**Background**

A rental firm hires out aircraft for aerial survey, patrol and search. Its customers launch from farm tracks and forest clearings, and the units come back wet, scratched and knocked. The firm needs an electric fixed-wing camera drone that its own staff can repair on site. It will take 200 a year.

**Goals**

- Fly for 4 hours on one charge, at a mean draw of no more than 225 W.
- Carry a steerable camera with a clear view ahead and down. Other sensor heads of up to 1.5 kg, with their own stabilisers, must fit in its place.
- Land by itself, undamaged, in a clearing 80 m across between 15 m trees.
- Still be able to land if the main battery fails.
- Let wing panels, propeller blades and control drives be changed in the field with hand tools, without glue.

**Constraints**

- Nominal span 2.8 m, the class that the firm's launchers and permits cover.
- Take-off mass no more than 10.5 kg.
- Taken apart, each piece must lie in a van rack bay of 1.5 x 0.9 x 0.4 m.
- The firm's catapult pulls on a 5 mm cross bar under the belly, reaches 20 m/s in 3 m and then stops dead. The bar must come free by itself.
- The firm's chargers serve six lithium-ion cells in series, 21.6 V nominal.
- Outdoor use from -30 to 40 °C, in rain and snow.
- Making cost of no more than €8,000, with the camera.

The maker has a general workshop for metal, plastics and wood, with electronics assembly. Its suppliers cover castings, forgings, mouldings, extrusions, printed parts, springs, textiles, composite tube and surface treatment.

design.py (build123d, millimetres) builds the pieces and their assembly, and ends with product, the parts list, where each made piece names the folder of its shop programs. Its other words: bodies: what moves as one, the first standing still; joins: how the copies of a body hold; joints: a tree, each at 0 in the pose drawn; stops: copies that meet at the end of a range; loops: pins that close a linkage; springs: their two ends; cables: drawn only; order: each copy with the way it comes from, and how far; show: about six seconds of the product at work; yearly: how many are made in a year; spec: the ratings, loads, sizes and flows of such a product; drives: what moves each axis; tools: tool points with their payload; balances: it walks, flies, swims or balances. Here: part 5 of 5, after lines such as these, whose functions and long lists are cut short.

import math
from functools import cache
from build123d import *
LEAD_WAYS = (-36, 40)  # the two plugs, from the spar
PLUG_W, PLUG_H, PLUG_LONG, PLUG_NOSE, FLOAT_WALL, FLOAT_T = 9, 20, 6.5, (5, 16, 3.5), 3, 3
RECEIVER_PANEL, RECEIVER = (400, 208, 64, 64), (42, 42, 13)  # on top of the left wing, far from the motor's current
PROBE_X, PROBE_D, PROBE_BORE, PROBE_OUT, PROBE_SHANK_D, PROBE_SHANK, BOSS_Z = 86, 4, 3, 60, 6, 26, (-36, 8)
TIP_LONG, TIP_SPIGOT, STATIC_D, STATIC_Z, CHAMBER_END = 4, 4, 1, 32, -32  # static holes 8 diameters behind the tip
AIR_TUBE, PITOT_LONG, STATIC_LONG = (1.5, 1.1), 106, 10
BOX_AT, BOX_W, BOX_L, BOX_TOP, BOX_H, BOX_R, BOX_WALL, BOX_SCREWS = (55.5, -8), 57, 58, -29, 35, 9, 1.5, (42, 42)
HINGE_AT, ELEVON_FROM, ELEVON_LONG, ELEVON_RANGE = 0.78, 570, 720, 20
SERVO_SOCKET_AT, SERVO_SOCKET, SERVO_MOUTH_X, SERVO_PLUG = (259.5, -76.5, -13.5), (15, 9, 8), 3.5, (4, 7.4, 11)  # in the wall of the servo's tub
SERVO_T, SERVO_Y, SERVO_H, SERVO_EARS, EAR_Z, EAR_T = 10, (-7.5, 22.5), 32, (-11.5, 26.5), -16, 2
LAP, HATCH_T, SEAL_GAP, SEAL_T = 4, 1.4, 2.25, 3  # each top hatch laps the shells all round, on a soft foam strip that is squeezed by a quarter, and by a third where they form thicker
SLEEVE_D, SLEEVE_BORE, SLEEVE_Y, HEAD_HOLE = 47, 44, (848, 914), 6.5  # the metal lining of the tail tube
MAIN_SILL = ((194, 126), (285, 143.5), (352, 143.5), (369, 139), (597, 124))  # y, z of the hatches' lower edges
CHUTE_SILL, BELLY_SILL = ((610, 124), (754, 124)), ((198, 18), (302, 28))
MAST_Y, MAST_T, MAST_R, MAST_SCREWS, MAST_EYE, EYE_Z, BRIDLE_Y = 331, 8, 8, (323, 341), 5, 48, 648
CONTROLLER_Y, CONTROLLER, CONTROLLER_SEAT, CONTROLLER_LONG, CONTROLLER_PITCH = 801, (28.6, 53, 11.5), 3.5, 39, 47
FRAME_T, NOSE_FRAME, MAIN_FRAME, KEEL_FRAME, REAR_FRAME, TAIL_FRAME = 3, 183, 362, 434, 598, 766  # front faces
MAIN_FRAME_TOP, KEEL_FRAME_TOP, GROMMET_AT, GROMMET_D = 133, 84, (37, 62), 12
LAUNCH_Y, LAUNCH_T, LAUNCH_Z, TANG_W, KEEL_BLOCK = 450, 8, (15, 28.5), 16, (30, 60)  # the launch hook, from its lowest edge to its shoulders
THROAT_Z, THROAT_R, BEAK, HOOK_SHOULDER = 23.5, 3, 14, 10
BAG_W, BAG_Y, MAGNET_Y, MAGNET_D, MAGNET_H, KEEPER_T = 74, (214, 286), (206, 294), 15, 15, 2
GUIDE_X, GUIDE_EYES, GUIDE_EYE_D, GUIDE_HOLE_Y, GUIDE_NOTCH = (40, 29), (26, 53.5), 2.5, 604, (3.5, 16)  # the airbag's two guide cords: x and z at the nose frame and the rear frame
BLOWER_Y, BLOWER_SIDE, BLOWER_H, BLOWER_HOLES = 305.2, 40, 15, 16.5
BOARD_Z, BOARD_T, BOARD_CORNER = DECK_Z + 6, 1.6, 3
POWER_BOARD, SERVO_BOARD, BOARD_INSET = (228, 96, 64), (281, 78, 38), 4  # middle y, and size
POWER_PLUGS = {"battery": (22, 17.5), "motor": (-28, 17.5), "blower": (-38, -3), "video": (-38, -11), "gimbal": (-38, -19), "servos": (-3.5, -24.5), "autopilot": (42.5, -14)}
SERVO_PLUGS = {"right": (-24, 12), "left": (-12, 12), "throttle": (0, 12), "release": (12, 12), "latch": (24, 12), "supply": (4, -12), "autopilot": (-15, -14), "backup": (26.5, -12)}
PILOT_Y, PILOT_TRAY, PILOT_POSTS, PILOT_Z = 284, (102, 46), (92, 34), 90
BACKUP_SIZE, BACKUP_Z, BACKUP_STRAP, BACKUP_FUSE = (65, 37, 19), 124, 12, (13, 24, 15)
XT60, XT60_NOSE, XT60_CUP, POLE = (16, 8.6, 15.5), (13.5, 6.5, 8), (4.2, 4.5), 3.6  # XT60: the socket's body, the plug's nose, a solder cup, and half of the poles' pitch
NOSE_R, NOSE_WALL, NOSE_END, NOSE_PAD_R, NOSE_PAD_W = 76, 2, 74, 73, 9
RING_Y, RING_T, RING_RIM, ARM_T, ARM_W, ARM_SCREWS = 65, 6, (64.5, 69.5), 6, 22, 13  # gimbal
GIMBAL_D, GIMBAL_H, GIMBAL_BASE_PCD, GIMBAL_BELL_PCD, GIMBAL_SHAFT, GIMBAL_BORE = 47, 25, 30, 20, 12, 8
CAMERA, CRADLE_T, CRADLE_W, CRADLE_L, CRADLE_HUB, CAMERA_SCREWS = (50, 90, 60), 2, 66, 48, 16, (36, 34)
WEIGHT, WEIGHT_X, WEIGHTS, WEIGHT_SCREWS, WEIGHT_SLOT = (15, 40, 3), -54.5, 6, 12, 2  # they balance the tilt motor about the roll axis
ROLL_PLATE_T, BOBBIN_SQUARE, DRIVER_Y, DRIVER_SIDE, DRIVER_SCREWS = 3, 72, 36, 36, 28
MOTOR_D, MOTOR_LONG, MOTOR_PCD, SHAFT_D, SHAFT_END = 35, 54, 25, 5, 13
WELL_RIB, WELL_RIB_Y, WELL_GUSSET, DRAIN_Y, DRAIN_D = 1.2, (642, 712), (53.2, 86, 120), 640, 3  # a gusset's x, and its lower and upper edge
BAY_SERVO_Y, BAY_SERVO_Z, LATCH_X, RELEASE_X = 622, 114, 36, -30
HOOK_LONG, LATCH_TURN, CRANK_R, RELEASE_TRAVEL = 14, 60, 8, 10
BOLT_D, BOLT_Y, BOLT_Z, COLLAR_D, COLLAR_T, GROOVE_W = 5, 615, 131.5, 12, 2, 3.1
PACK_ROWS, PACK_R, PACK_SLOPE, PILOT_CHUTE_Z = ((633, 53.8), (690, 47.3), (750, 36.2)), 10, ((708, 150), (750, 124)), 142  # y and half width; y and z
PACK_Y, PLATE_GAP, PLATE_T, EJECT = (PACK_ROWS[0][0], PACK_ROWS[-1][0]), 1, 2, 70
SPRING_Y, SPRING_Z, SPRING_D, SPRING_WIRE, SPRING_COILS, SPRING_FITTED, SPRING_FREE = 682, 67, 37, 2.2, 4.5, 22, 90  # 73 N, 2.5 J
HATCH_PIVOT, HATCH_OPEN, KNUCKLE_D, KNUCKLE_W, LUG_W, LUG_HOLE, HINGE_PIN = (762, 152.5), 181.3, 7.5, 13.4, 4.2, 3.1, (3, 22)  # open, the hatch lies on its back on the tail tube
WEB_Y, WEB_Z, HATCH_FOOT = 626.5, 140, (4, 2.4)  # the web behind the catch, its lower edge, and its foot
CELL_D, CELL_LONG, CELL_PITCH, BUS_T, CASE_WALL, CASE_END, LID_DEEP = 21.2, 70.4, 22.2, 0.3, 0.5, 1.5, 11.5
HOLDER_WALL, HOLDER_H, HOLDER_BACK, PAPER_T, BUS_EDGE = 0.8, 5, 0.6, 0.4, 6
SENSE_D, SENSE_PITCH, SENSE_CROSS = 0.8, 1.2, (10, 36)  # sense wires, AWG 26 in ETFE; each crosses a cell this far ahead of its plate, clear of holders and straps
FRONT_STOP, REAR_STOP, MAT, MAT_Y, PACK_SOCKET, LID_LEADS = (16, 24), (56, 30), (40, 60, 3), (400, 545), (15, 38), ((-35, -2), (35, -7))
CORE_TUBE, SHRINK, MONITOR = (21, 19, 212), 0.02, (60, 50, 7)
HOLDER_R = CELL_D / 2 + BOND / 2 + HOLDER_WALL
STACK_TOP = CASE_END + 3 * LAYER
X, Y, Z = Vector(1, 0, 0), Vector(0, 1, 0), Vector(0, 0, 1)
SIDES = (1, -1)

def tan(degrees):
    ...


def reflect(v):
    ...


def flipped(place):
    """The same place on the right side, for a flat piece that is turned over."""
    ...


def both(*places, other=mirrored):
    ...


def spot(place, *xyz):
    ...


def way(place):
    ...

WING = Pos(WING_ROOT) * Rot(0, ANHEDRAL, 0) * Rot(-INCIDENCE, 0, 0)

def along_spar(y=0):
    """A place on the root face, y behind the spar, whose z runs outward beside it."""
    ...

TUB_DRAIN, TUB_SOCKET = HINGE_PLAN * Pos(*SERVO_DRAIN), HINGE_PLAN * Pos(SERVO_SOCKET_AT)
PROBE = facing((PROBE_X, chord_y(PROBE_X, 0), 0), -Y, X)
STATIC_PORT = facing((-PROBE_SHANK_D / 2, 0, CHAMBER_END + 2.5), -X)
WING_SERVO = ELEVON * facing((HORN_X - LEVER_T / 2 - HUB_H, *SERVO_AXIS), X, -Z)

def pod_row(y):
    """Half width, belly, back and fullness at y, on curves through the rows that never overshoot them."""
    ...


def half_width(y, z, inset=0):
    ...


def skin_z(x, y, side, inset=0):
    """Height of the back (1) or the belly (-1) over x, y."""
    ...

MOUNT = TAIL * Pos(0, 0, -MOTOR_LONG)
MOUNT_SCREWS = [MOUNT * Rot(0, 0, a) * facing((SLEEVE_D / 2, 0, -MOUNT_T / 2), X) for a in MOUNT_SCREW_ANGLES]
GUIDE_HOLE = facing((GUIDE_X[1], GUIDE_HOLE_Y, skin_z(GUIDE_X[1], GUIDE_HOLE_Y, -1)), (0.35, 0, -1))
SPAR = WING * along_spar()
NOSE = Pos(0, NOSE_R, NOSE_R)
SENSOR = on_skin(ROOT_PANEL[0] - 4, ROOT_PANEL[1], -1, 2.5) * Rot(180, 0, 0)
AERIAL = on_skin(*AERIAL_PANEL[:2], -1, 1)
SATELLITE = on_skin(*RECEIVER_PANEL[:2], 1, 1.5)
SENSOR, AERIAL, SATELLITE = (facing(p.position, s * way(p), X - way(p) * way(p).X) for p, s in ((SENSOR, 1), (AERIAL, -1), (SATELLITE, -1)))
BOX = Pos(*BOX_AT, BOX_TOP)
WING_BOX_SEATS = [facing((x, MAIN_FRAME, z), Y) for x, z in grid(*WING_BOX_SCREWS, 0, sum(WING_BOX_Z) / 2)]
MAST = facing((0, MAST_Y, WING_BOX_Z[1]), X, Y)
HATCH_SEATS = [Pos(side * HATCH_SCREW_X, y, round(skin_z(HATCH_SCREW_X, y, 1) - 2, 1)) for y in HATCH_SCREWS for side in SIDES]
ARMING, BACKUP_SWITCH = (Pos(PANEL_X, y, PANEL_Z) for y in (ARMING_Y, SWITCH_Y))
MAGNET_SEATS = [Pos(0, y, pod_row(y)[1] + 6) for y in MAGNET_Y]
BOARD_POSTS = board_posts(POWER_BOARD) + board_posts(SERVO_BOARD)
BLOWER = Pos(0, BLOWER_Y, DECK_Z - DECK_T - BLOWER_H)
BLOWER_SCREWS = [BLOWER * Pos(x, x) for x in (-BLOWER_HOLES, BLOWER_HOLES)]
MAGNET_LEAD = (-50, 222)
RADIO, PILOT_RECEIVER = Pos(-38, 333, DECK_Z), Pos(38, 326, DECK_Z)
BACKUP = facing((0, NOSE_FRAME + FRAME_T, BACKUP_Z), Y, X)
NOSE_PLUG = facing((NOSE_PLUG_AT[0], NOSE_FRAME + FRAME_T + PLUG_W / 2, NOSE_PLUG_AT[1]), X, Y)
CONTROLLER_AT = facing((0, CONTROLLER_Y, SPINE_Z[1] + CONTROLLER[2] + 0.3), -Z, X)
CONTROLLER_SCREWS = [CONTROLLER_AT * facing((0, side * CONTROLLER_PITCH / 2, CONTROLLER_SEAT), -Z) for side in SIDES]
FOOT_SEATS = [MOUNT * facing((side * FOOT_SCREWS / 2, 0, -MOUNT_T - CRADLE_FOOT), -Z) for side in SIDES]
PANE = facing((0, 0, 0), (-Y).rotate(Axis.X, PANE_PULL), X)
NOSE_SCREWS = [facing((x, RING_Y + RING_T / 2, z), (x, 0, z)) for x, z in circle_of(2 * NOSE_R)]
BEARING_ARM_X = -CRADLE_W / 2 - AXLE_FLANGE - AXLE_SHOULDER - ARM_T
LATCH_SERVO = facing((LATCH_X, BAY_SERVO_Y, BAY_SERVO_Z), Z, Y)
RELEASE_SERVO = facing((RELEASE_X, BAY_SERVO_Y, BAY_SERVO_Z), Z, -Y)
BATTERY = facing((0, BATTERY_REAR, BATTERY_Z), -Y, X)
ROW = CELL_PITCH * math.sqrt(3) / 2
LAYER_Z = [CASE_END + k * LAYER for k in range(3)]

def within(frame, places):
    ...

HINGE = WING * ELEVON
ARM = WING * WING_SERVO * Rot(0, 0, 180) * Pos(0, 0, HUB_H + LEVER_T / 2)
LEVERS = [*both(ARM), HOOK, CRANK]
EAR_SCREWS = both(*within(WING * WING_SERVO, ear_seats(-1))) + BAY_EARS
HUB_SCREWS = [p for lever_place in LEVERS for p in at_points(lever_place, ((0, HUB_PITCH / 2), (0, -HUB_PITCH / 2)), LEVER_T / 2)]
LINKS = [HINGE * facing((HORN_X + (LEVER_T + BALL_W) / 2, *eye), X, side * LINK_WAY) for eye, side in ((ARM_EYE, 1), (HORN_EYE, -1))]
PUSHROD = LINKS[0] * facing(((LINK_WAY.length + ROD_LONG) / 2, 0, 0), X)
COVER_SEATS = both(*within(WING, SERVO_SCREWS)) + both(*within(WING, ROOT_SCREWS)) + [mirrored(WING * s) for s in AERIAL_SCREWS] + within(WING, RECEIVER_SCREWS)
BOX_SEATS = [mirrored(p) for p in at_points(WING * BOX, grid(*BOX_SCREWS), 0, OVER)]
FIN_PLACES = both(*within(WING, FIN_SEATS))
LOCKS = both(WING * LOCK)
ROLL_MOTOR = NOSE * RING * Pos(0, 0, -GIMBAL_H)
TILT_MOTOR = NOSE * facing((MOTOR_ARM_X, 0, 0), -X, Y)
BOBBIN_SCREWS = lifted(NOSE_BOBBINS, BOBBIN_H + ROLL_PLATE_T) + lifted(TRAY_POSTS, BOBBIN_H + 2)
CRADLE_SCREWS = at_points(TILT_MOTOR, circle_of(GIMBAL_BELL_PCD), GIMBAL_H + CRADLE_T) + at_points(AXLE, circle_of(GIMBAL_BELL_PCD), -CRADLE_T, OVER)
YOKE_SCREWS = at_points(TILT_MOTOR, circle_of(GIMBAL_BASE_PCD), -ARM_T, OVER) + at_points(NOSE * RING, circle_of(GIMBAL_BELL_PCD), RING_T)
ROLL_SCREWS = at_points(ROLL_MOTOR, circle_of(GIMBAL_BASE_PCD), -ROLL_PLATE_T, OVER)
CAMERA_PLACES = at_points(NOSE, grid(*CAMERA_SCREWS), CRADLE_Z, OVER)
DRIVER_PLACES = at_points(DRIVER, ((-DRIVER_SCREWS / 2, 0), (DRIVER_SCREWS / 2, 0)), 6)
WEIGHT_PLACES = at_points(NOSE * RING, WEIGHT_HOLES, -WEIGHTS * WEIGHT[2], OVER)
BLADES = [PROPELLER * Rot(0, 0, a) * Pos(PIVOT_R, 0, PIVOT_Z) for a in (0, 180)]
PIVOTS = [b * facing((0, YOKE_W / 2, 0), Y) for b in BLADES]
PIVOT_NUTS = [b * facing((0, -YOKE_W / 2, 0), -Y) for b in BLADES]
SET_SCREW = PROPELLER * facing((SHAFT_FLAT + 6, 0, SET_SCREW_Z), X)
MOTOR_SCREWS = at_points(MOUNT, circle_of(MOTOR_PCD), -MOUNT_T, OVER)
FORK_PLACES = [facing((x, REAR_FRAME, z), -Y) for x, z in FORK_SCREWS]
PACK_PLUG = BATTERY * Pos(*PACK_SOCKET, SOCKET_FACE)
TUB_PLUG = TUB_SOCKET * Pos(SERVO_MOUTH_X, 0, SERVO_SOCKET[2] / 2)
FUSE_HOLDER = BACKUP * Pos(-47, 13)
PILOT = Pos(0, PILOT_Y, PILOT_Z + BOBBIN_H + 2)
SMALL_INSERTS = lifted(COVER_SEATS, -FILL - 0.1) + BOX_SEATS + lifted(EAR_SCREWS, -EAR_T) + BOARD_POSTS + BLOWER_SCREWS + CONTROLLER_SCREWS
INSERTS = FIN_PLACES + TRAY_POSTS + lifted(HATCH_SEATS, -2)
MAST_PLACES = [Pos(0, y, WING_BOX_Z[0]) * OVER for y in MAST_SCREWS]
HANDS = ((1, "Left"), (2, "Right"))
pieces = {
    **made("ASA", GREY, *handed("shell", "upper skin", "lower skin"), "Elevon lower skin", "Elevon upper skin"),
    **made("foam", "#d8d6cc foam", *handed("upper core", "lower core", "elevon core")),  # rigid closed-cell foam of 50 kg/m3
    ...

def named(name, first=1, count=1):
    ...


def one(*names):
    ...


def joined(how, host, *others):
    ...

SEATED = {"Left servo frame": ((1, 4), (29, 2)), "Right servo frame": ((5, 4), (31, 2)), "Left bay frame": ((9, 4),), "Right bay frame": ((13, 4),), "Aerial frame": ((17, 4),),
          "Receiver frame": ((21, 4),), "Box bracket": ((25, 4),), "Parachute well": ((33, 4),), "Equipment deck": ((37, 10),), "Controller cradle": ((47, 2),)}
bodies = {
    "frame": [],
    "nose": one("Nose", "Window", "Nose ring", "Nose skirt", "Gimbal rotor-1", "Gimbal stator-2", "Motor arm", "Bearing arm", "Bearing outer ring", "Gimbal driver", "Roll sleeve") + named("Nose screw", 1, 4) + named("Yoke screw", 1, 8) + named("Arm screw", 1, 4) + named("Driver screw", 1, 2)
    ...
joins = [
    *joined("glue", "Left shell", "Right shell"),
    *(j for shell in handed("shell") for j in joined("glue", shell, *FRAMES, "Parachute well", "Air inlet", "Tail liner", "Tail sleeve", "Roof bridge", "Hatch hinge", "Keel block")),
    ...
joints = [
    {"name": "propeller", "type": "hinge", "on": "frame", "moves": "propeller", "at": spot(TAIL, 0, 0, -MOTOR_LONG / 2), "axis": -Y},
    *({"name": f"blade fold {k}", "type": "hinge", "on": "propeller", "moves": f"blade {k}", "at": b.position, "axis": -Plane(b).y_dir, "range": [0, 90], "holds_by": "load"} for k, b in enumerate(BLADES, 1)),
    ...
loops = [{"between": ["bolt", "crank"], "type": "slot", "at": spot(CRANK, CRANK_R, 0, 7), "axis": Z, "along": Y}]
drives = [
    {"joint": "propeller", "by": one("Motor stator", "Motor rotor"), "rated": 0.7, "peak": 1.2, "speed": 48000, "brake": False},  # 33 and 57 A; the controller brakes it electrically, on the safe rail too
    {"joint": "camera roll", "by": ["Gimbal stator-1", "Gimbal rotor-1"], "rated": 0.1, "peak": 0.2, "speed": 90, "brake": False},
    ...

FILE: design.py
for k, Hand in HANDS:
    hand, here = Hand.lower(), (lambda place: place) if k == 1 else flipped
    pin_way = way(here(LINKS[0])) * (1 if k == 1 else -1)
    pin_way = pin_way if pin_way.X > 0 else -pin_way
    bodies[f"{hand} elevon"] = one(f"{Hand} elevon core", f"Elevon lower skin-{k}", f"Elevon upper skin-{k}", f"Elevon horn-{k}", f"Horn block-{k}", f"Link ball-{2 * k}", f"Link screw, nylon patch-{2 * k}")
    bodies[f"{hand} servo arm"] = one(f"Servo output-{k}", f"Servo arm-{k}", f"Link ball-{2 * k - 1}", f"Link screw, nylon patch-{2 * k - 1}") + named("Hub screw, nylon patch", 2 * k - 1, 2)
    bodies[f"{hand} pushrod"] = named("Link eye", 2 * k - 1, 2) + named("Pushrod", k)
    joints += [
        {"name": f"{hand} elevon", "type": "hinge", "on": "frame", "moves": f"{hand} elevon", "at": here(HINGE * Pos(ELEVON_LONG / 2, 0)).position, "axis": pin_way, "range": [-ELEVON_RANGE, ELEVON_RANGE], "flexes": f"Hinge tape-{k}"},
        {"name": f"{hand} servo", "type": "hinge", "on": "frame", "moves": f"{hand} servo arm", "at": here(ARM).position, "axis": pin_way},
        {"name": f"{hand} link", "type": "hinge", "on": f"{hand} servo arm", "moves": f"{hand} pushrod", "at": here(LINKS[0]).position, "axis": pin_way},
    ]
    loops.append({"between": [f"{hand} pushrod", f"{hand} elevon"], "at": here(LINKS[1]).position, "axis": pin_way})
    drives.append({"joint": f"{hand} elevon", "by": [f"Servo case-{k}", f"Servo output-{k}"], "rated": 0.4, "peak": 1.05, "speed": 300, "brake": False})  # 0.3 and 0.8 N m through 3 to 4
    upper, lower, top, bottom = (f"{Hand} {n}" for n in ("upper skin", "lower skin", "upper core", "lower core"))
    joins += [
        *joined("glue", f"Pushrod-{k}", *named("Link eye", 2 * k - 1, 2)),  # thread lock, once the elevon is set level
        *joined("glue", upper, lower, top, f"{Hand} lap strip", f"{Hand} root rib", f"{Hand} tip rib", f"{Hand} servo frame"),
        *joined("glue", lower, bottom, f"{Hand} lap strip", f"{Hand} root rib", f"{Hand} tip rib", f"{Hand} servo frame", f"{Hand} bay frame", f"Hinge tape-{k}"),
        *joined("glue", top, bottom, f"Inner spar-{k}", f"Outer spar-{k}"),
        *joined("glue", bottom, f"Inner spar-{k}", f"Outer spar-{k}"),
        *joined("glue", f"Spar bush-{k}", f"Inner spar-{k}", f"Outer spar-{k}"),
        *joined("glue", f"{Hand} root rib", f"Inner spar-{k}", f"Locating pin-{k}", *named("Wing plug", 2 * k - 1, 2)),
        *joined("glue", f"{Hand} root fairing", f"{Hand} shell", f"Joiner-{k}", *named("Socket mount", 2 * k - 1, 2)),
        *(j for n in (2 * k - 1, 2 * k) for j in joined("glue", f"Socket mount-{n}", f"Wing socket-{n}")),
        *joined("glue", "Wing box", f"Joiner-{k}"),
        *joined("glue", f"{Hand} servo frame", f"Servo socket-{k}"),
        *joined("press", f"Servo socket-{k}", f"Servo plug-{k}"),  # its contacts and latch hold it
        *joined("glue", f"{Hand} elevon core", f"Elevon lower skin-{k}", f"Elevon upper skin-{k}"),
        *joined("glue", f"Horn block-{k}", f"{Hand} elevon core", f"Elevon lower skin-{k}", f"Elevon upper skin-{k}", f"Elevon horn-{k}"),
        *joined("glue", f"Elevon lower skin-{k}", f"Hinge tape-{k}"),
        *joined("press", f"{Hand} tip rib", *named("Insert", 2 * k - 1, 2)),
        *joined("press", f"{Hand} root fairing", f"Lock insert-{k}"),
    ]


def put(names, coming=None, travel=40, **more):
    step = {"put": one(*[names] if isinstance(names, str) else names), **more}
    return step if coming is None else {**step, "from": [round(v, 5) for v in coming], "travel": travel}


def fitted(name, places, first=1, count=None, travel=22):
    """Screws, nuts or inserts, each along its own axis; parallel ones in one step."""
    steps = {}
    for k in range(first, first + (count or len(places) - first + 1)):
        steps.setdefault(tuple(round(v, 5) for v in way(places[k - 1])), []).append(f"{name}-{k}")
    return [put(names, coming, travel) for coming, names in steps.items()]


def group(name, *steps):
    return {"group": name, "steps": list(steps)}


def with_inserts(host, *more):
    return group(host, put(host), *(s for run in SEATED[host] for s in fitted("Small insert", SMALL_INSERTS, *run, travel=8)), *more)


def servo_group(k, arm, *more):
    axis = way(LEVERS[k - 1])
    return group(f"servo {k}", put([f"Servo case-{k}", f"Servo output-{k}"]), put(arm, axis, 10), *fitted("Hub screw, nylon patch", HUB_SCREWS, 2 * k - 1, 2), *more)


def wing_steps(k, Hand):
    turn = (lambda v: v) if k == 1 else reflect
    up, out, span, aft = turn(way(WING)), turn(way(SPAR)), turn(Plane(WING).x_dir), turn(Plane(HINGE).y_dir)
    flap_up, pin_way, rod_way = turn(way(HINGE)), turn(way(LINKS[0])), turn(way(PUSHROD))
    bays = [f"{Hand} servo frame", f"{Hand} bay frame", *["Aerial frame"] * (k == 2)]
    if k == 1:
        ahead = way(WING * PROBE)
        ready = [group("sensor", put("Sensor cover"), put("Airspeed sensor", way(WING * SENSOR), 15)), with_inserts("Receiver frame"), group("receiver", put("Receiver cover"), put("Satellite receiver", -up, 20)),
                 group("probe", put("Probe boss"), put("Air probe", ahead), put("Probe tip", ahead, 10), put("Pitot tube", ahead, 110))]
        inside = [put("@probe", ahead, 45), put("Static tube", way(WING * PROBE * STATIC_PORT), 4)]
        on_top = [put("@Receiver frame", up)]
        under = [put("@sensor", -up, 25), *fitted("Cover screw", COVER_SEATS, 9, 4), put("@receiver", up, 25), *fitted("Cover screw", COVER_SEATS, 21, 4)]
    else:
        inside = on_top = []
        ready = [group("aerial", put("Aerial cover"), put("Aerial", up, 10)), with_inserts("Box bracket")]
        under = [put("@aerial", -up, 20), put("@Box bracket", -up, 30), *fitted("Cover screw", COVER_SEATS, 13, 8), put("Video radio", -up), put("Underwing box", -up), *fitted("Box screw", BOX_SEATS, travel=45)]
    return [
        with_inserts(bays[0], put(f"Servo socket-{k}", -turn(Plane(WING * TUB_SOCKET).x_dir), 20)), *map(with_inserts, bays[1:]), *ready,
        group(f"spar {k}", put(f"Inner spar-{k}"), put(f"Spar bush-{k}", out, 60), put(f"Outer spar-{k}", out, 60)),
        group(f"root rib {k}", put(f"{Hand} root rib"), put([f"Locating pin-{k}", *named("Wing plug", 2 * k - 1, 2)], -out, 20)),
        group(f"tip rib {k}", put(f"{Hand} tip rib"), *fitted("Insert", INSERTS, 2 * k - 1, 2, 8)),
        group(f"elevon {k}", put(f"Elevon lower skin-{k}"), put(f"{Hand} elevon core", flap_up, 20), put(f"Horn block-{k}", flap_up, 20), put(f"Elevon upper skin-{k}", flap_up, 20), put(f"Elevon horn-{k}", flap_up, 25)),
        group(f"pushrod {k}", put(f"Pushrod-{k}"), *(put([f"Link eye-{n}", f"Link ball-{n}"], side * rod_way, 12) for n, side in ((2 * k - 1, -1), (2 * k, 1)))),
        servo_group(k, f"Servo arm-{k}"),
        group(f"wing {k}",
              put(f"{Hand} lower skin"), put(f"{Hand} lap strip", up), put(f"{Hand} lower core", up), *(put(f"@{bay}", up) for bay in bays), put(f"@spar {k}", up), *inside,
              put(f"@root rib {k}", -out, 30), put(f"@tip rib {k}", up), put(f"{Hand} upper core", up), *on_top, put(f"{Hand} upper skin", up),
              put(f"Hinge tape-{k}", -flap_up, 10), put(f"@elevon {k}", up), put(f"@servo {k}", up), *fitted("Servo screw", EAR_SCREWS, 2 * k - 1, 2), put(f"Servo plug-{k}", up, 25),
              put(f"{Hand} servo cover", flap_up), *fitted("Cover screw", COVER_SEATS, 4 * k - 3, 4), put(f"@pushrod {k}", pin_way, 15), put(named("Link screw, nylon patch", 2 * k - 1, 2), pin_way, 12),
              *under, put(f"Tip fin-{k}", span, 15), *fitted("Fin screw", FIN_PLACES, 2 * k - 1, 2)),
        put(f"@wing {k}", out, 230), *fitted("Wing lock screw", LOCKS, k, 1, 30),
    ]


def fairing_steps(k, Hand):
    out = way(both(SPAR)[k - 1])
    sockets = [group(f"socket {n}", put(f"Wing socket-{n}"), put(f"Socket mount-{n}", -out, 10)) for n in (2 * k - 1, 2 * k)]
    return [*sockets, group(f"fairing {k}", put(f"{Hand} root fairing"), *fitted("Lock insert", LOCKS, k, 1, 8), *(put(f"@socket {n}", out, 15) for n in (2 * k - 1, 2 * k))), put(f"@fairing {k}", out, 30), put(f"Joiner-{k}", out, 90)]


def sealed(lid, seal):
    return group(lid, put(lid), put(seal, -Z, 10))


def hooked_hatch(name, y, aft):
    """Its tongues go in first, then it swings down."""
    return put(name, turn={"at": [0, y, pod_row(y)[2] + SEAL_GAP], "axis": [-aft, 0, 0], "angle": 9}, path=[[0, -aft * 6, 1], [0, 0, 70]])


def layer_steps(n):
    """One layer of cells, between its two holders, with its papers and plates."""
    plates = (["Bridge plate"] if n == 1 else named("Bus plate", 4 * n - 5, 2), named("Bus plate", 4 * n - 3, 2))
    return group(f"layer {n}", put(f"Cell holder-{2 * n - 1}"), put(named("Cell", 18 * n - 17, 18), -Y, 75), put(named("Cell separator", 2 * n - 1, 2), -Y, 70), put(f"Cell holder-{2 * n}", -Y, 10),
                 put(f"Terminal insulator-{2 * n}", Y, 5), put(f"Terminal insulator-{2 * n - 1}", -Y, 5), put(plates[0], Y, 5), put(plates[1], -Y, 5))


order = [
    with_inserts("Controller cradle"), with_inserts("Parachute well"), with_inserts("Equipment deck"),
    servo_group(3, "Latch hook"), servo_group(4, "Release crank", put("Crank pin", Z, 12)),
    group("well", put("@Parachute well"), put("@servo 3", -Y), put("@servo 4", -Y), *fitted("Servo screw", EAR_SCREWS, 5)),
    group("release", put("Rear frame"), put(named("Frame sleeve", 1, 2), Y, 10), put("Release fork", Y), *fitted("Fork screw", FORK_PLACES), put("Bridle ring", Z), put("Release bolt", -X), put("@well", Y), put("Air inlet", -Z), put("Rear stop", -Y)),
    group("mast", put("Wing box"), put("Bridle mast", Z), *fitted("Mast screw", MAST_PLACES, travel=40)),
    group("centre", put("Main frame"), put("@mast", -Y), *fitted("Wing box screw", WING_BOX_SEATS), put(named("Front stop", 1, 2), Y)),
    group("deck", put("@Equipment deck"), *fitted("Insert", INSERTS, 5, 4, 8), put(named("Release magnet", 1, 2), -Z, 25), put("Airbag blower", Z), *fitted("Blower screw", BLOWER_SCREWS, travel=25), put(["Telemetry radio", "Pilot receiver"], Z), put(named("Bobbin", 5, 4), Z, 12)),
    group("nose frame", put("Nose frame"), put(named("Bobbin", 1, 4), -Y, 12), put(named("Bobbin nut", 1, 4), Y, 8), put("Nose socket", Y, 10)),
    group("skeleton", put("Battery tray"), put("Keel frame", -Z), put("@centre", -Y), put("@release", Y), put("Keel block", -Z), put("@deck", -Y), put("@nose frame", -Y)),
    group("tail", put("Tail frame"), put("Tail liner", Y)),
    put("Left shell"), put("@tail", -X), put("Tail sleeve", -X), put("@skeleton", -X, 90), put("Right shell", -X, 90),
    put("Launch hook", -Z), put("Hook screw", Z, 130), put("Screw guard", Z, 120), put(named("Battery mat", 1, 2), Z, 120),
    *(step for k, Hand in HANDS for step in fairing_steps(k, Hand)),
    put(["Power board", "Servo board"], Z, 110), *fitted("Board screw", BOARD_POSTS, travel=110),
    put("Autopilot tray", path=[6 * Z, -62 * Y, 80 * Z]), *fitted("Bobbin screw", BOBBIN_SCREWS, 5, travel=80), put("Autopilot", Z, 80),
    group("motor", put("Motor mount"), put(["Motor stator", "Motor rotor"], Y), *fitted("Motor screw, thread lock", MOTOR_SCREWS), put("@Controller cradle", -Y, 10), *fitted("Foot screw", FOOT_SEATS),
          put("Motor controller", Z, 15), *fitted("Controller screw", CONTROLLER_SCREWS)),
    put("@motor", Y, 160), *fitted("Mount screw", MOUNT_SCREWS),

    group("cradle", put("Camera cradle"), put(["Gimbal stator-2", "Gimbal rotor-2"], X, 10), *fitted("Cradle screw", CRADLE_SCREWS, 1, 4, 10), put("Tilt axle", -X, 10), put("Tilt stop pin", -X, 12), put("Tilt sleeve", -X, 20), *fitted("Cradle screw", CRADLE_SCREWS, 5, 4, 10),
          put("Camera", Z, 60), *fitted("Camera screw", CAMERA_PLACES), put("Camera gyro", Z, 10), put("Motor arm", X, 10), *fitted("Yoke screw", YOKE_SCREWS, 1, 4)),
    group("bearing arm", put("Bearing arm"), put(["Bearing inner ring", "Bearing outer ring"], X, 10), put("Gimbal driver", -X, 10), *fitted("Driver screw", DRIVER_PLACES)),
    group("yoke", put("@cradle"), put("@bearing arm", -X, 12)),
    group("gimbal", put("Nose ring"), put("Nose skirt", Y, 10), *(put(weight, Y, 20) for weight in named("Balance weight", 1, WEIGHTS)), *fitted("Weight screw", WEIGHT_PLACES, travel=28),
          put(["Gimbal stator-1", "Gimbal rotor-1"], Y, 10), *fitted("Yoke screw", YOKE_SCREWS, 5), put("Roll sleeve", Y), put("Roll plate", Y, 10), *fitted("Roll screw", ROLL_SCREWS), put("@yoke", -Y, 20), put(named("Arm screw", 1, 4), Y, 15)),
    put("@gimbal", -Y, 60), *fitted("Bobbin screw", BOBBIN_SCREWS, 1, 4, 45), put("Nose plug", path=[6 * X, 22 * Y, 90 * Z]),
    group("nose", put("Nose"), put("Window", path=[-5 * way(PANE), 170 * Y])),
    put("@nose", -Y, 160), *fitted("Nose screw", within(NOSE, NOSE_SCREWS)),
    group("airbag cover", put("Airbag cover"), put(named("Keeper", 1, 2), Z, 10)),
    put("Airbag", -Z, 70), put("@airbag cover", -Z),
    put("Ejector spring", Z, 100), group("pack", put("Ejector plate"), put("Parachute", Z, 30), put("Pilot chute", Z, 10)), put("@pack", Z, 100),
    sealed("Parachute hatch", "Parachute seal"), put("@Parachute hatch", path=[[-0.4, -7.4, 0], 60 * Z]), put("Hatch hinge", Y + Z / 2, 20), put("Hinge pin", X, 35),  # its catch slides aft under the hook; bonding the hinge with the hatch latched sets the catch
    group("lid", put("Battery lid"), put("Battery monitor", Y, 15), put("Battery socket", -Y, 25)),
    *map(layer_steps, (1, 2, 3)),
    group("battery", put("Battery foot"), put("Battery tube", -Y, 10), *(put(f"@layer {n}", -Y, 230) for n in (1, 2, 3)), put("Top insulator", -Y, 10),
          put("Battery sleeve", -Y, 230), put("@lid", -Y, 20), put("Lifting loop", in_place="tied")),  # the sleeve goes on wide and is shrunk last
    group("bridge", put("Roof bridge"), *fitted("Insert", INSERTS, 9, 4, 8), put(["Arming socket", "Backup switch"], Z, 25)), put("@bridge", Z, 40),
    put("@battery", Z, 130), put(named("Battery strap", 1, 2), in_place="threaded"), put("Battery plug", path=[-72 * Y, 50 * Z]),
    put("Backup fuse", path=[8 * Y, [22, 18, 0], 70 * Z]), put("Backup battery", path=[20 * Y, 70 * Z]), put("Backup strap", in_place="threaded"),
    sealed("Battery hatch", "Battery seal"), hooked_hatch("@Battery hatch", MAIN_SILL[-1][0], 1),
    sealed("Front hatch", "Front seal"), hooked_hatch("@Front hatch", MAIN_SILL[0][0], -1), *fitted("Hatch screw", HATCH_SEATS),
    *(step for k, Hand in HANDS for step in wing_steps(k, Hand)),
    group("blades", put("Propeller yoke"), *(put(f"Propeller blade-{k}", Plane(b).x_dir, 15) for k, b in enumerate(BLADES, 1)), *fitted("Pivot screw", PIVOTS, travel=25), *fitted("Pivot nut", PIVOT_NUTS, travel=8)),
    put("Propeller adapter", Y), put("Adapter screw, thread lock", way(SET_SCREW), 10),
    *(put(name, Y) for name in ("Backplate", "Stop plate", "@blades", "Propeller washer", "Propeller nut", "Spinner", "Spinner screw, thread lock")),
    put("Arming plug", Z, 15),
]

# ======== Cables


def cable(d, finish, *corners):
    """Straight runs joined by bends of four diameters' radius; a corner is a point of the frame, or (body, point)."""
    owners, points = zip(*((c[0], Vector(c[1])) if isinstance(tuple(c)[0], str) else ("frame", Vector(c)) for c in corners))
    legs = [b - a for a, b in zip(points, points[1:])]
    wanted = [0, *(4 * d * tan(a.get_angle(b) / 2) for a, b in zip(legs, legs[1:])), 0]
    share = [min(1, leg.length / max(a + b, 0.1)) for leg, a, b in zip(legs, wanted, wanted[1:])]
    reach = [0, *(w * min(p, q) for w, p, q in zip(wanted[1:], share, share[1:])), 0]
    through = []
    for k, leg in enumerate(legs):
        along = leg.normalized()
        ends = [(owners[k], points[k] + reach[k] * along), (owners[k + 1], points[k + 1] - reach[k + 1] * along)]
        if (ends[1][1] - ends[0][1]).length < 1:
            del ends[k < len(legs) - 1]
        through += [[body, [round(v, 2) for v in at], [round(v, 4) for v in along]] for body, at in ends]
    return {"d": d, "finish": finish, "through": through}


def plugged(board, plugs, name, height, dx, dy):
    """A plug on a board, and the corner above it."""
    x, y = plugs[name]
    return [(x + dx, board[0] + y + dy, z) for z in (BOARD_Z + BOARD_T, height)]


def on_power(name, height, dy=0):
    return plugged(POWER_BOARD, POWER_PLUGS, name, height, 0, dy)


def on_servos(name, height, dx=0):
    return plugged(SERVO_BOARD, SERVO_PLUGS, name, height, dx, 0)


def into_pilot(x, y, height):
    return [(x, PILOT_Y + y, height), spot(PILOT, x, y, 13)]


def in_wing(hand, place, *xyz):
    point = spot(WING * place, *xyz)
    return point if hand > 0 else reflect(point)


def into_socket(hand, lead, across=0, run=18):
    return [in_wing(hand, along_spar(LEAD_WAYS[lead]), across, 0, z) for z in (-run, -PLUG_LONG)]


def from_plug(hand, lead, run, across=0):
    return [in_wing(hand, along_spar(LEAD_WAYS[lead]), across, 0, z) for z in (PLUG_LONG, run)]


def into_controller(x, y, z):
    """Up into its underside."""
    return [(x, CONTROLLER_Y + y, z), (x, CONTROLLER_Y + y, CONTROLLER_AT.position.Z - CONTROLLER[2])]


def phase_lead(x, lane, finish):
    """From the controller's rear, between the mount's lower arms, to the stator: it ends 8 ahead of the bell."""
    start, outlet = spot(CONTROLLER_AT, x, -CONTROLLER_LONG / 2, 7.5), spot(MOUNT, lane, MOTOR_D / 2 + 2.2, 2)
    return cable(3.5, finish, start, start + 5 * Y, (start.X * 0.9, SLEEVE_Y[0] - 9, 99), outlet - 14 * Y, outlet)


def into_magnet(k, side):
    return [spot(MAGNET_SEATS[k], side * (MAGNET_D / 2 + run), 0, 4) for run in (10, 0)]


def along_floor(side, dx, dz):
    """Aft through the holes of the main, keel and rear frames."""
    x, z = GROMMET_AT
    return [(side * x + dx, y, z + dz) for x, y, z in ((49, MAIN_FRAME - 12, 80), (49, MAIN_FRAME + 14, 76), (49, KEEL_FRAME - 12, 66), (49, 500, 66), (x, REAR_FRAME - 14, z), (x, REAR_FRAME + 7, z))]


def under_well(x, dz=0):
    """Between the parachute's floor and the belly, past the air inlet."""
    return [(x, y, z + dz) for y, z in ((PACK_Y[0] - 3, 56), (WELL_RIB_Y[1] + 4, 69))]


def in_pack(*points):
    """Points of the battery, by their height over its top bus plates."""
    return [spot(BATTERY, x, y, STACK_TOP + z) for x, y, z in points]


def sense_wire(angle, level):
    """From a plate's tab, over one cell, into the flute between the pack's halves, and along it to the monitor. That flute has no tabs, so the wire crosses no other plate's edge."""
    plate, lane = LAYER_Z[level] + BUS_T / 2 + 0.6, level * SENSE_PITCH - CELL_PITCH / 2
    edge, flute, tab = 2 * ROW + BUS_EDGE, 2 * ROW + (CELL_D / 2 + HOLDER_R) / 2, CELL_PITCH / 2
    from_tab = ((edge + 2, tab, plate), (flute, tab, plate), (flute, tab, plate + SENSE_CROSS[0]), (flute, lane, plate + SENSE_CROSS[1]))
    from_bridge = ((edge, lane, plate), (flute, lane, plate))
    inward = ((flute, lane, STACK_TOP + 1.2), (24, lane, STACK_TOP + 1.2), (19, lane, STACK_TOP + 3))
    return cable(SENSE_D, LOOM, *(spot(BATTERY * Rot(0, 0, angle), *at) for at in (*(from_tab if level else from_bridge), *inward)))


def guide_cord(side):
    """Knotted in the nose frame, out through the airbag's cover, taut along the belly."""
    (front, rear), (x, y, z) = GUIDE_X, GUIDE_HOLE.position
    start, end = BELLY_SILL[1][0], REAR_FRAME
    belly = [(front + (rear - front) * k / 6, start + (end - start) * k / 6) for k in range(7)]
    inside = [(front, NOSE_FRAME, GUIDE_EYES[0]), (front, start - GUIDE_NOTCH[1] - 4, GUIDE_EYES[0] + 2)]
    home = [(x + 0.3, y, z - 0.9), (rear - 1.2, y + 0.4, z + 3.5), (rear, y + 1, GUIDE_EYES[1]), (rear, REAR_FRAME, GUIDE_EYES[1])]
    return cable(1.5, "#c4c6c8 fabric", *((side * a, b, c) for a, b, c in (*inside, *((a, b, skin_z(a, b, -1, -0.8)) for a, b in belly), *home)))


def into_nose_socket(dz):
    return [spot(NOSE_PLUG, run, dz, z) for run, z in ((12, -PLUG_LONG - 10), (0, -PLUG_LONG - 9), (0, -PLUG_LONG))]


def from_nose_plug(at, dx, dz):
    """Forward through the nose frame and the roll motor's hollow shaft, in which the leads twist."""
    return [spot(NOSE_PLUG, 0, at, PLUG_LONG), spot(NOSE_PLUG, 0, at, PLUG_LONG + 6), (dx, NOSE_FRAME + 11, NOSE_R + dz), through_roll(dx, dz)]


def on_nose(*points):
    return [("nose", p) for p in points]


def through_roll(dx, dz):
    return "nose", (dx, NOSE_R + RING_Y - 7, NOSE_R + dz)


def through_tilt(dy, dz, out, to):
    """Inward through the tilt axle."""
    return [("nose", (out, NOSE_R + dy, NOSE_R + dz)), ("camera", (to, NOSE_R + dy, NOSE_R + dz))]


RED, DARK, LOOM, COAX, CORD = "red rubber", "black rubber", "dark grey rubber", "#8a6a48 plastic", "white fabric"
XT60_BACK, DRIVER_X, DRIVER_AT = -XT60[2] - XT60_CUP[1], BEARING_ARM_X - 3, NOSE_R + DRIVER_Y
BRIDLE_RUN = ((333, 160, 1.6), (335, 152, 1.6), (338, 143, 2.5), (346, 139.8, 8), (372, 137.1, 9), (400, 133.3, 7.5), (430, 129.1, 3.4), (480, 124.5, 1.3), (540, 121, 1.3), (600, 117.5, 1.3), (628, 117.5, 1.2), (642, 120.5, 1), (652, 125.6, 0.9))  # y, z, and how far off the shell

# Rails
#   21.6 V 61 A   battery, through its protection board (100 A fuse, five sense wires) and its plug, which is the main switch (XT60, 4 mm2 silicone wire; 37 A for good, 61 A for seconds).
#                 The power board's shunts lie ahead of every load, so the autopilot counts all that leaves the pack
#   motor 57 A    a 60 A fuse at the power board's outlet, which guards the arming plug and the whole lead, opens before the battery's and leaves the controls alive
#   12 V 3 A      power board, fused: gimbal driver and camera, video radio
#   7.4 V 5 A     power board, fused: servo board, which feeds the safe rail and keeps the backup battery charged
#   5 V 3 A       power board, fused: autopilot, which feeds the satellite receiver, both radios and the airspeed sensor (1.25 A)
#   safe 10 A     7.4 V or, if that fails, the 6.6 V backup battery through its 10 A fuse and its switch; an ideal diode for each on the servo board. The autopilot pauses the charge, reads the backup's
#                 volts behind that switch, and won't arm under 6.4 V. Branches: both elevon servos, latch servo and release servo (a 3 A fuse each, 2.1 A at its peak), airbag (3 A: blower, and both release magnets behind 1.5 ohm; one MOSFET switches them),
#                 the motor controller's logic and gates (1 A, so that it brakes without the main battery), and a short-proof 2 A converter for the autopilot's second 5 V input
# Each lead under 3.5 across, but for the pack's own and the backup battery's, holds all cores of its unit, supply and return
# Drivers and inputs
#   propeller motor       motor controller 60 A, three leads; its throttle lead, with the safe supply, comes from the servo board. Its leads reach out of the tail to be plugged; that slack is left out
#   four servos           their own drivers and encoders, one three-core lead each from the servo board; the elevons' pass the wings' rear plugs and end in a socket in each tub
#   roll and tilt motors  gimbal driver, one lead each for phases and encoder; the camera's gyro has a lead through the tilt axle; all leads to the nose part at its plug
#   autopilot             receivers, telemetry radio, airspeed sensor, battery volts and amperes, servo board and gimbal driver, one lead each
# A wing's harness is laid in with its root rib, before the upper core; it plugs into the servo's socket, the satellite receiver, the aerial and the airspeed sensor, which all come out by their covers
cables = [
    *(cable(2, finish, *in_pack((*at, 0), (*at, 6.5), (side * 36.5, 12, 6.5), (side * MONITOR[0] / 2, 12, 6.5))) for at, side, finish in zip(LID_LEADS, (-1, 1), (RED, DARK))),
    *(cable(2, finish, *in_pack((x, MONITOR[1] / 2, 5), (x, PACK_SOCKET[1] - XT60_CUP[0] / 2, 5))) for x, finish in ((PACK_SOCKET[0] + POLE, RED), (PACK_SOCKET[0] - POLE, DARK))),
    sense_wire(30, 0), *(sense_wire(angle, level) for angle in (30, 210) for level in (1, 2)),
    cable(4.5, RED, spot(PACK_PLUG, POLE, 0, 10), spot(PACK_PLUG, POLE, 0, 38), *on_power("battery", 138, POLE)[::-1]),
    cable(4.5, DARK, spot(PACK_PLUG, -POLE, 0, 10), spot(PACK_PLUG, -POLE, 0, 58), *on_power("battery", 146, -POLE)[::-1]),
    cable(4.5, RED, *on_power("motor", 134, POLE), spot(ARMING, POLE, 0, -36), spot(ARMING, POLE, 0, XT60_BACK)),
    cable(4.5, RED, spot(ARMING, -POLE, 0, XT60_BACK), spot(ARMING, -POLE, 0, -35), (-52, 313, 126), (-50, 316, 82), *along_floor(-1, 0.7, -2.2), *under_well(-23), (-7, TAIL_FRAME - 12, 75.5), (-2, TAIL_FRAME + 14, 88), *into_controller(-9.5, 6, 92)),
    cable(4.5, DARK, *on_power("motor", 110, -POLE), (-57, 250, 108), (-58, 300, 84), *along_floor(-1, -1.7, 1.8), *under_well(-28, 1.2), (-15, TAIL_FRAME - 13, 76), *into_controller(-9.5, -12, 90)),
    phase_lead(-8.3, -3.6, RED), phase_lead(8.3, 0, "yellow rubber"), phase_lead(12, 3.6, DARK),
    cable(2.5, LOOM, *on_servos("throttle", 82), (0, 308, 82), (30, 322, 80), *along_floor(1, -0.8, -2.6), *under_well(23), (12, TAIL_FRAME - 12, 75), *into_controller(9.5, -12, 90)),
    cable(2.5, LOOM, *on_servos("latch", 88), (40, 318, 88), *along_floor(1, 2.8, -0.5), (LATCH_X, BAY_SERVO_Y - 4, 66), spot(LATCH_SERVO, -4, 0, -SERVO_H)),
    cable(2.5, LOOM, *on_servos("release", 85), (12, 308, 85), (34, 321, 84), *along_floor(1, 0.6, 2.4), (33, 614, 66), (-18, BAY_SERVO_Y, 69), spot(RELEASE_SERVO, 0, 12, -SERVO_H)),
    cable(2.5, LOOM, *on_servos("left", 91), (-12, 310, 91), (54, 324, 90), (54, 352, 83), (55, 372, 83), (59, 380, 92), *into_socket(1, 1, -1.5, 21)),
    cable(2.5, LOOM, *on_servos("right", 88), (-24, 306, 88), (-44, 345, 86), (-48.5, 356, 84.5), (-55, 372, 84), (-59, 381, 92), *into_socket(-1, 1, -1.5, 21)),
    *(cable(2.5, LOOM, *from_plug(hand, 1, 800, -1.5), *(in_wing(hand, TUB_SOCKET, -SERVO_SOCKET[0] / 2 - run, 0, SERVO_SOCKET[2] / 2) for run in (20, 0))) for hand in SIDES),
    *(cable(2, LOOM, *(in_wing(hand, TUB_PLUG, 0, 0, SERVO_PLUG[2] + run) for run in (0, 6.5)), *(in_wing(hand, WING_SERVO, -SERVO_T / 2 - run, 4, 4 - SERVO_H) for run in (6.5, 0))) for hand in SIDES),
    cable(3, RED, *on_power("servos", 95), (0, 255, 94), *on_servos("supply", 94)[::-1]),
    cable(1.8, DARK, spot(BACKUP, 16, 5, BACKUP_SIZE[2]), (16, 214, 119), (13, 232, 106), (14, 252, 93), (28.5, 256, 93), *on_servos("backup", 93, 2)[::-1]),
    cable(1.8, RED, *(spot(BACKUP, -26, 5, BACKUP_SIZE[2] + run) for run in (0, 8)), *(spot(FUSE_HOLDER, 0, 7, BACKUP_FUSE[2] + run) for run in (12, 0))),
    cable(1.8, RED, *(spot(FUSE_HOLDER, 0, -7, BACKUP_FUSE[2] + run) for run in (0, 10)), (-16, 230, 132), (-9, 280, 139), (-9, 328, 139), spot(BACKUP_SWITCH, -4, 0, -24), spot(BACKUP_SWITCH, -4, 0, -8)),
    cable(1.8, RED, spot(BACKUP_SWITCH, 4, 0, -8), spot(BACKUP_SWITCH, 4, 0, -19), (-9, 329, 146), (-9, 290, 146), (12, 256, 134), (13, 256, 97), *on_servos("backup", 94, -2)[::-1]),
    cable(3, LOOM, *on_power("autopilot", 124), (42, 266, 124), *into_pilot(20, -9, 124)),
    cable(3, LOOM, *on_servos("autopilot", 88), (-9, 250, 88), (0, 250, 126), *into_pilot(0, -13, 126)),
    cable(2, LOOM, *into_pilot(20, -14, 128)[::-1], (58, 276, 122), (58, 312, 84), (57, 352, 79), (57, 372, 80), (60, 386, 88), *into_socket(1, 1, 1.5, 21)),
    cable(2, LOOM, *from_plug(1, 1, 340, 1.5), in_wing(1, SATELLITE, -30, 0, 21), in_wing(1, SATELLITE, -12, 0, 21), in_wing(1, SATELLITE, -12, 0, RECEIVER[2] - 4)),
    cable(2.5, LOOM, spot(RADIO, 0, -20, 8), spot(RADIO, 0, -20, 62), *into_pilot(-20, 11, 124)),
    cable(2, LOOM, spot(PILOT_RECEIVER, 0, -10, 3.5), spot(PILOT_RECEIVER, 0, -10, 16), (26, 310.5, 78), (26, 310.5, 123), *into_pilot(20, 8.5, 123)),
    cable(2, RED, *on_power("blower", 82, 1.1), (-36, 285, 82), (-30, 304, 78), spot(BLOWER, -17, 16, BLOWER_H + 16), spot(BLOWER, -17, 16, BLOWER_H)),
    cable(2, RED, *on_power("blower", 79, -1.1), (*MAGNET_LEAD, 79), (*MAGNET_LEAD, 48), (-34, 206, 30), *into_magnet(0, -1)),
    cable(2, RED, *into_magnet(0, 1)[::-1], (32, 207, 30), (43, 216, 38), (43, 284, 42), (32, 294, 36), *into_magnet(1, 1)),
    cable(2, LOOM, *into_pilot(20, 13.5, 123)[::-1], (44, 308, 123), *into_socket(1, 0, 0, 30)),
    cable(2, LOOM, *from_plug(1, 0, 34), in_wing(1, SENSOR, -12, 0, 16), in_wing(1, SENSOR, 7, 0, 16), in_wing(1, SENSOR, 7, 0, 5)),
    # The pitot hose and the static hose, one to each side of the sensor
    cable(2, "clear", *(in_wing(1, PROBE, 0, 0, PROBE_OUT + TIP_LONG - PITOT_LONG - run) for run in (0, 8)), in_wing(1, SENSOR, 22, 4, 5), in_wing(1, SENSOR, 12, 4, 5)),
    cable(2, "clear", *(in_wing(1, PROBE * STATIC_PORT, 0, 0, STATIC_LONG - 1.5 + run) for run in (0, 6)), in_wing(1, SENSOR, 6, -16, 6), in_wing(1, SENSOR, 6, -8, 6)),
    cable(2, RED, *on_power("video", 100), (-58, 240, 116), (-61, 290, 114), *into_socket(-1, 0, -1.5, 20)),
    cable(3, LOOM, *from_plug(-1, 0, 40), in_wing(-1, BOX, 0, -BOX_L / 2 + 7, 28), in_wing(-1, BOX, 0, -BOX_L / 2 + 7, -10), in_wing(-1, BOX, 0, -15, -16)),
    cable(1.8, COAX, spot(RADIO, -3, 21, 12), spot(RADIO, -3, 21, 20), (-48, 368, 83), (-56, 388, 86), *into_socket(-1, 1, 1.5, 21)),
    cable(1.8, COAX, *from_plug(-1, 1, 130, 1.5), in_wing(-1, AERIAL, -30, 0, 13), in_wing(-1, AERIAL, -8, 0, 9), in_wing(-1, AERIAL, 0, 0, 2)),
    cable(2, RED, *on_power("gimbal", 86), *into_nose_socket(0)),
    cable(2, LOOM, *into_pilot(-20, -11, 124)[::-1], (-44, 256, 122), *into_nose_socket(6)),
    cable(1.8, COAX, *into_socket(-1, 0, 1.5, 20)[::-1], (-59, 290, 107), (-62, 236, 112), *into_nose_socket(-6)),
    cable(2, RED, *from_nose_plug(0, -1.6, 1.6), *on_nose((-30, 136.5, 92), (-58, 136.5, 92), (-58, DRIVER_AT + 4, 88), (DRIVER_X, DRIVER_AT + 4, 88))),
    cable(2, LOOM, *from_nose_plug(6, 1.6, 1.6), *on_nose((-24, 135, 96), (-61, 135, 96), (-61, DRIVER_AT, 88), (DRIVER_X, DRIVER_AT, 88))),
    cable(1.8, COAX, *from_nose_plug(-6, -1.6, -1.6), *on_nose((-30, 136.5, 61), (-63, 137, 61), (-63, NOSE_R + 10, 70)), *through_tilt(-1.2, -1, -63, -CAMERA[0] / 2)),
    cable(2, LOOM, spot(ROLL_MOTOR, 0, -GIMBAL_D / 2, 3.5), spot(ROLL_MOTOR, 0, -32, 3.5), (0, NOSE_FRAME - 2, 44), (1.6, NOSE_FRAME - 2, NOSE_R - 1.6), through_roll(1.6, -1.6), *on_nose((-24, 135, 57), (-58, 135, 57), (-58, DRIVER_AT + 4, 64), (DRIVER_X, DRIVER_AT + 4, 64))),
    cable(2, LOOM, *on_nose((DRIVER_X, DRIVER_AT - 4, 88), (-57, DRIVER_AT - 4, 88), (-55, 118, 104), (-40, 137.5, 104), (40, 137.5, 104), (54.5, 120, 104), spot(TILT_MOTOR, 16.6, -16.6, 3.5))),
    cable(1.5, LOOM, *on_nose((DRIVER_X, DRIVER_AT - 4, 64), (-56, DRIVER_AT - 4, 64)), *through_tilt(0, 1.1, -56, -26.6), *(("camera", p) for p in ((-27.5, NOSE_R + 14, 115), (5, NOSE_R + 14, 115), (5, NOSE_R + 14, 108)))),
    cable(2, LOOM, *on_nose((DRIVER_X, DRIVER_AT, 64), (-59, DRIVER_AT, 64), (-59, NOSE_R + 18, 64)), *through_tilt(1.2, -1, -59, -CAMERA[0] / 2)),
    # Half of the canopy's lines stay on the mast; the other half are let go with the ring, which spills its air on the ground
    # The front bridle lies under tear-off tape, down the roof bridge and along the shell below the battery's hatch
    cable(2, CORD, spot(MAST, 0, EYE_Z, 0), spot(MAST, 0, EYE_Z, 10), *((half_width(y, z, -off), y, z) for y, z, off in BRIDLE_RUN), ("parachute", (PACK_ROWS[0][1] - 3.5, BRIDLE_Y + 8, CHUTE_SILL[0][1] + 1.7))),
    # The rear bridle, aramid in a cut-proof sheath, lies under the hatch's web and leaves over its knuckle; the propeller is braked first, and the air folds its blades
    cable(3, CORD, (0, BOLT_Y + 5.5, BOLT_Z + 3), (0, WEB_Y, WEB_Z - 3), ("parachute", (0, PACK_Y[0] + 0.5, PILOT_CHUTE_Z - 3))),
    *map(guide_cord, SIDES),  # aramid, 2 kN each
]

product = {
    "name": "Electric fixed-wing camera drone (flying wing aircraft), 2.8 m span",
    "yearly": 200,
    "pieces": pieces,
    "bodies": bodies,
    "joins": joins,
    "joints": joints,
    "loops": loops,
    "stops": [
        *({"joint": f"blade fold {k}", "at": at, "between": [f"Propeller blade-{k}", stop]} for k in (1, 2) for at, stop in ((0, "Stop plate-1"), (90, "Propeller yoke-1"))),
        {"joint": "canopy release", "at": 0, "between": one("Release bolt", "Release fork")},
        {"joint": "canopy release", "at": RELEASE_TRAVEL, "between": one("Release bolt", "Parachute well")},
        {"joint": "parachute hatch", "at": HATCH_OPEN, "between": one("Parachute hatch", "Left shell")},
    ],
    "springs": [{"copy": "Ejector spring-1", "from": ["frame", [0, SPRING_Y, SPRING_Z]], "to": ["parachute", [0, SPRING_Y, SPRING_Z + SPRING_FITTED]]}],
    "drives": drives,
    "tools": [{"on": "Camera-1", "at": NOSE.position, "payload_kg": 1.5}],  # the heaviest exchangeable nose: it hangs on the four bobbins and the nose plug, and brings its own gimbal; taken here on top of this one
    "cables": cables,
    "order": order,
    "show": [
        {"move": {"propeller": 1080, "left elevon": 20, "right elevon": 20, "camera tilt": 45}, "seconds": 1.2, "steady": True},
        {"move": {"propeller": 2160, "left elevon": -20, "right elevon": 20, "camera tilt": 90, "camera roll": 90}, "seconds": 1.2, "steady": True},
        {"move": {"propeller": 3240, "left elevon": 20, "right elevon": -20, "camera tilt": 60, "camera roll": -90}, "seconds": 1.2, "steady": True},
        {"move": {"propeller": 3600, "left elevon": 0, "right elevon": 0, "camera tilt": 0, "camera roll": 0}, "seconds": 0.8},
        {"move": {"blade fold 1": 90, "blade fold 2": 90, "parachute latch": LATCH_TURN}, "seconds": 0.6},
        {"move": {"parachute hatch": HATCH_OPEN}, "seconds": 0.6},
        {"move": {"parachute ejector": EJECT}, "seconds": 0.4},
        {"move": {"canopy release": RELEASE_TRAVEL}, "seconds": 0.4},
    ],
    "balances": True,
    "spec": {
        "size": [2800, 960, None], "grams": 10500, "volts": 21.6, "watts": 225, "run_hours": 4, "celsius": [-30, 40], "use": "outdoor",  # grams: the most at take-off
        "loads": [
            {"on": "Launch hook-1", "newtons": 700, "way": [0, -1, 0], "at": [0, LAUNCH_Y - 1, THROAT_Z]},  # to 20 m/s in 3 m
            {"on": "Bridle mast-1", "newtons": 900, "way": [0, 0.94, 0.34], "at": spot(MAST, 0, EYE_Z, 0)},  # the canopy opens at 18 m/s
            {"on": "Release fork-1", "newtons": 490, "way": [0, 0, 1], "at": [0, BOLT_Y, BOLT_Z]},  # the rear bridle's share of it
        ],
    },
}
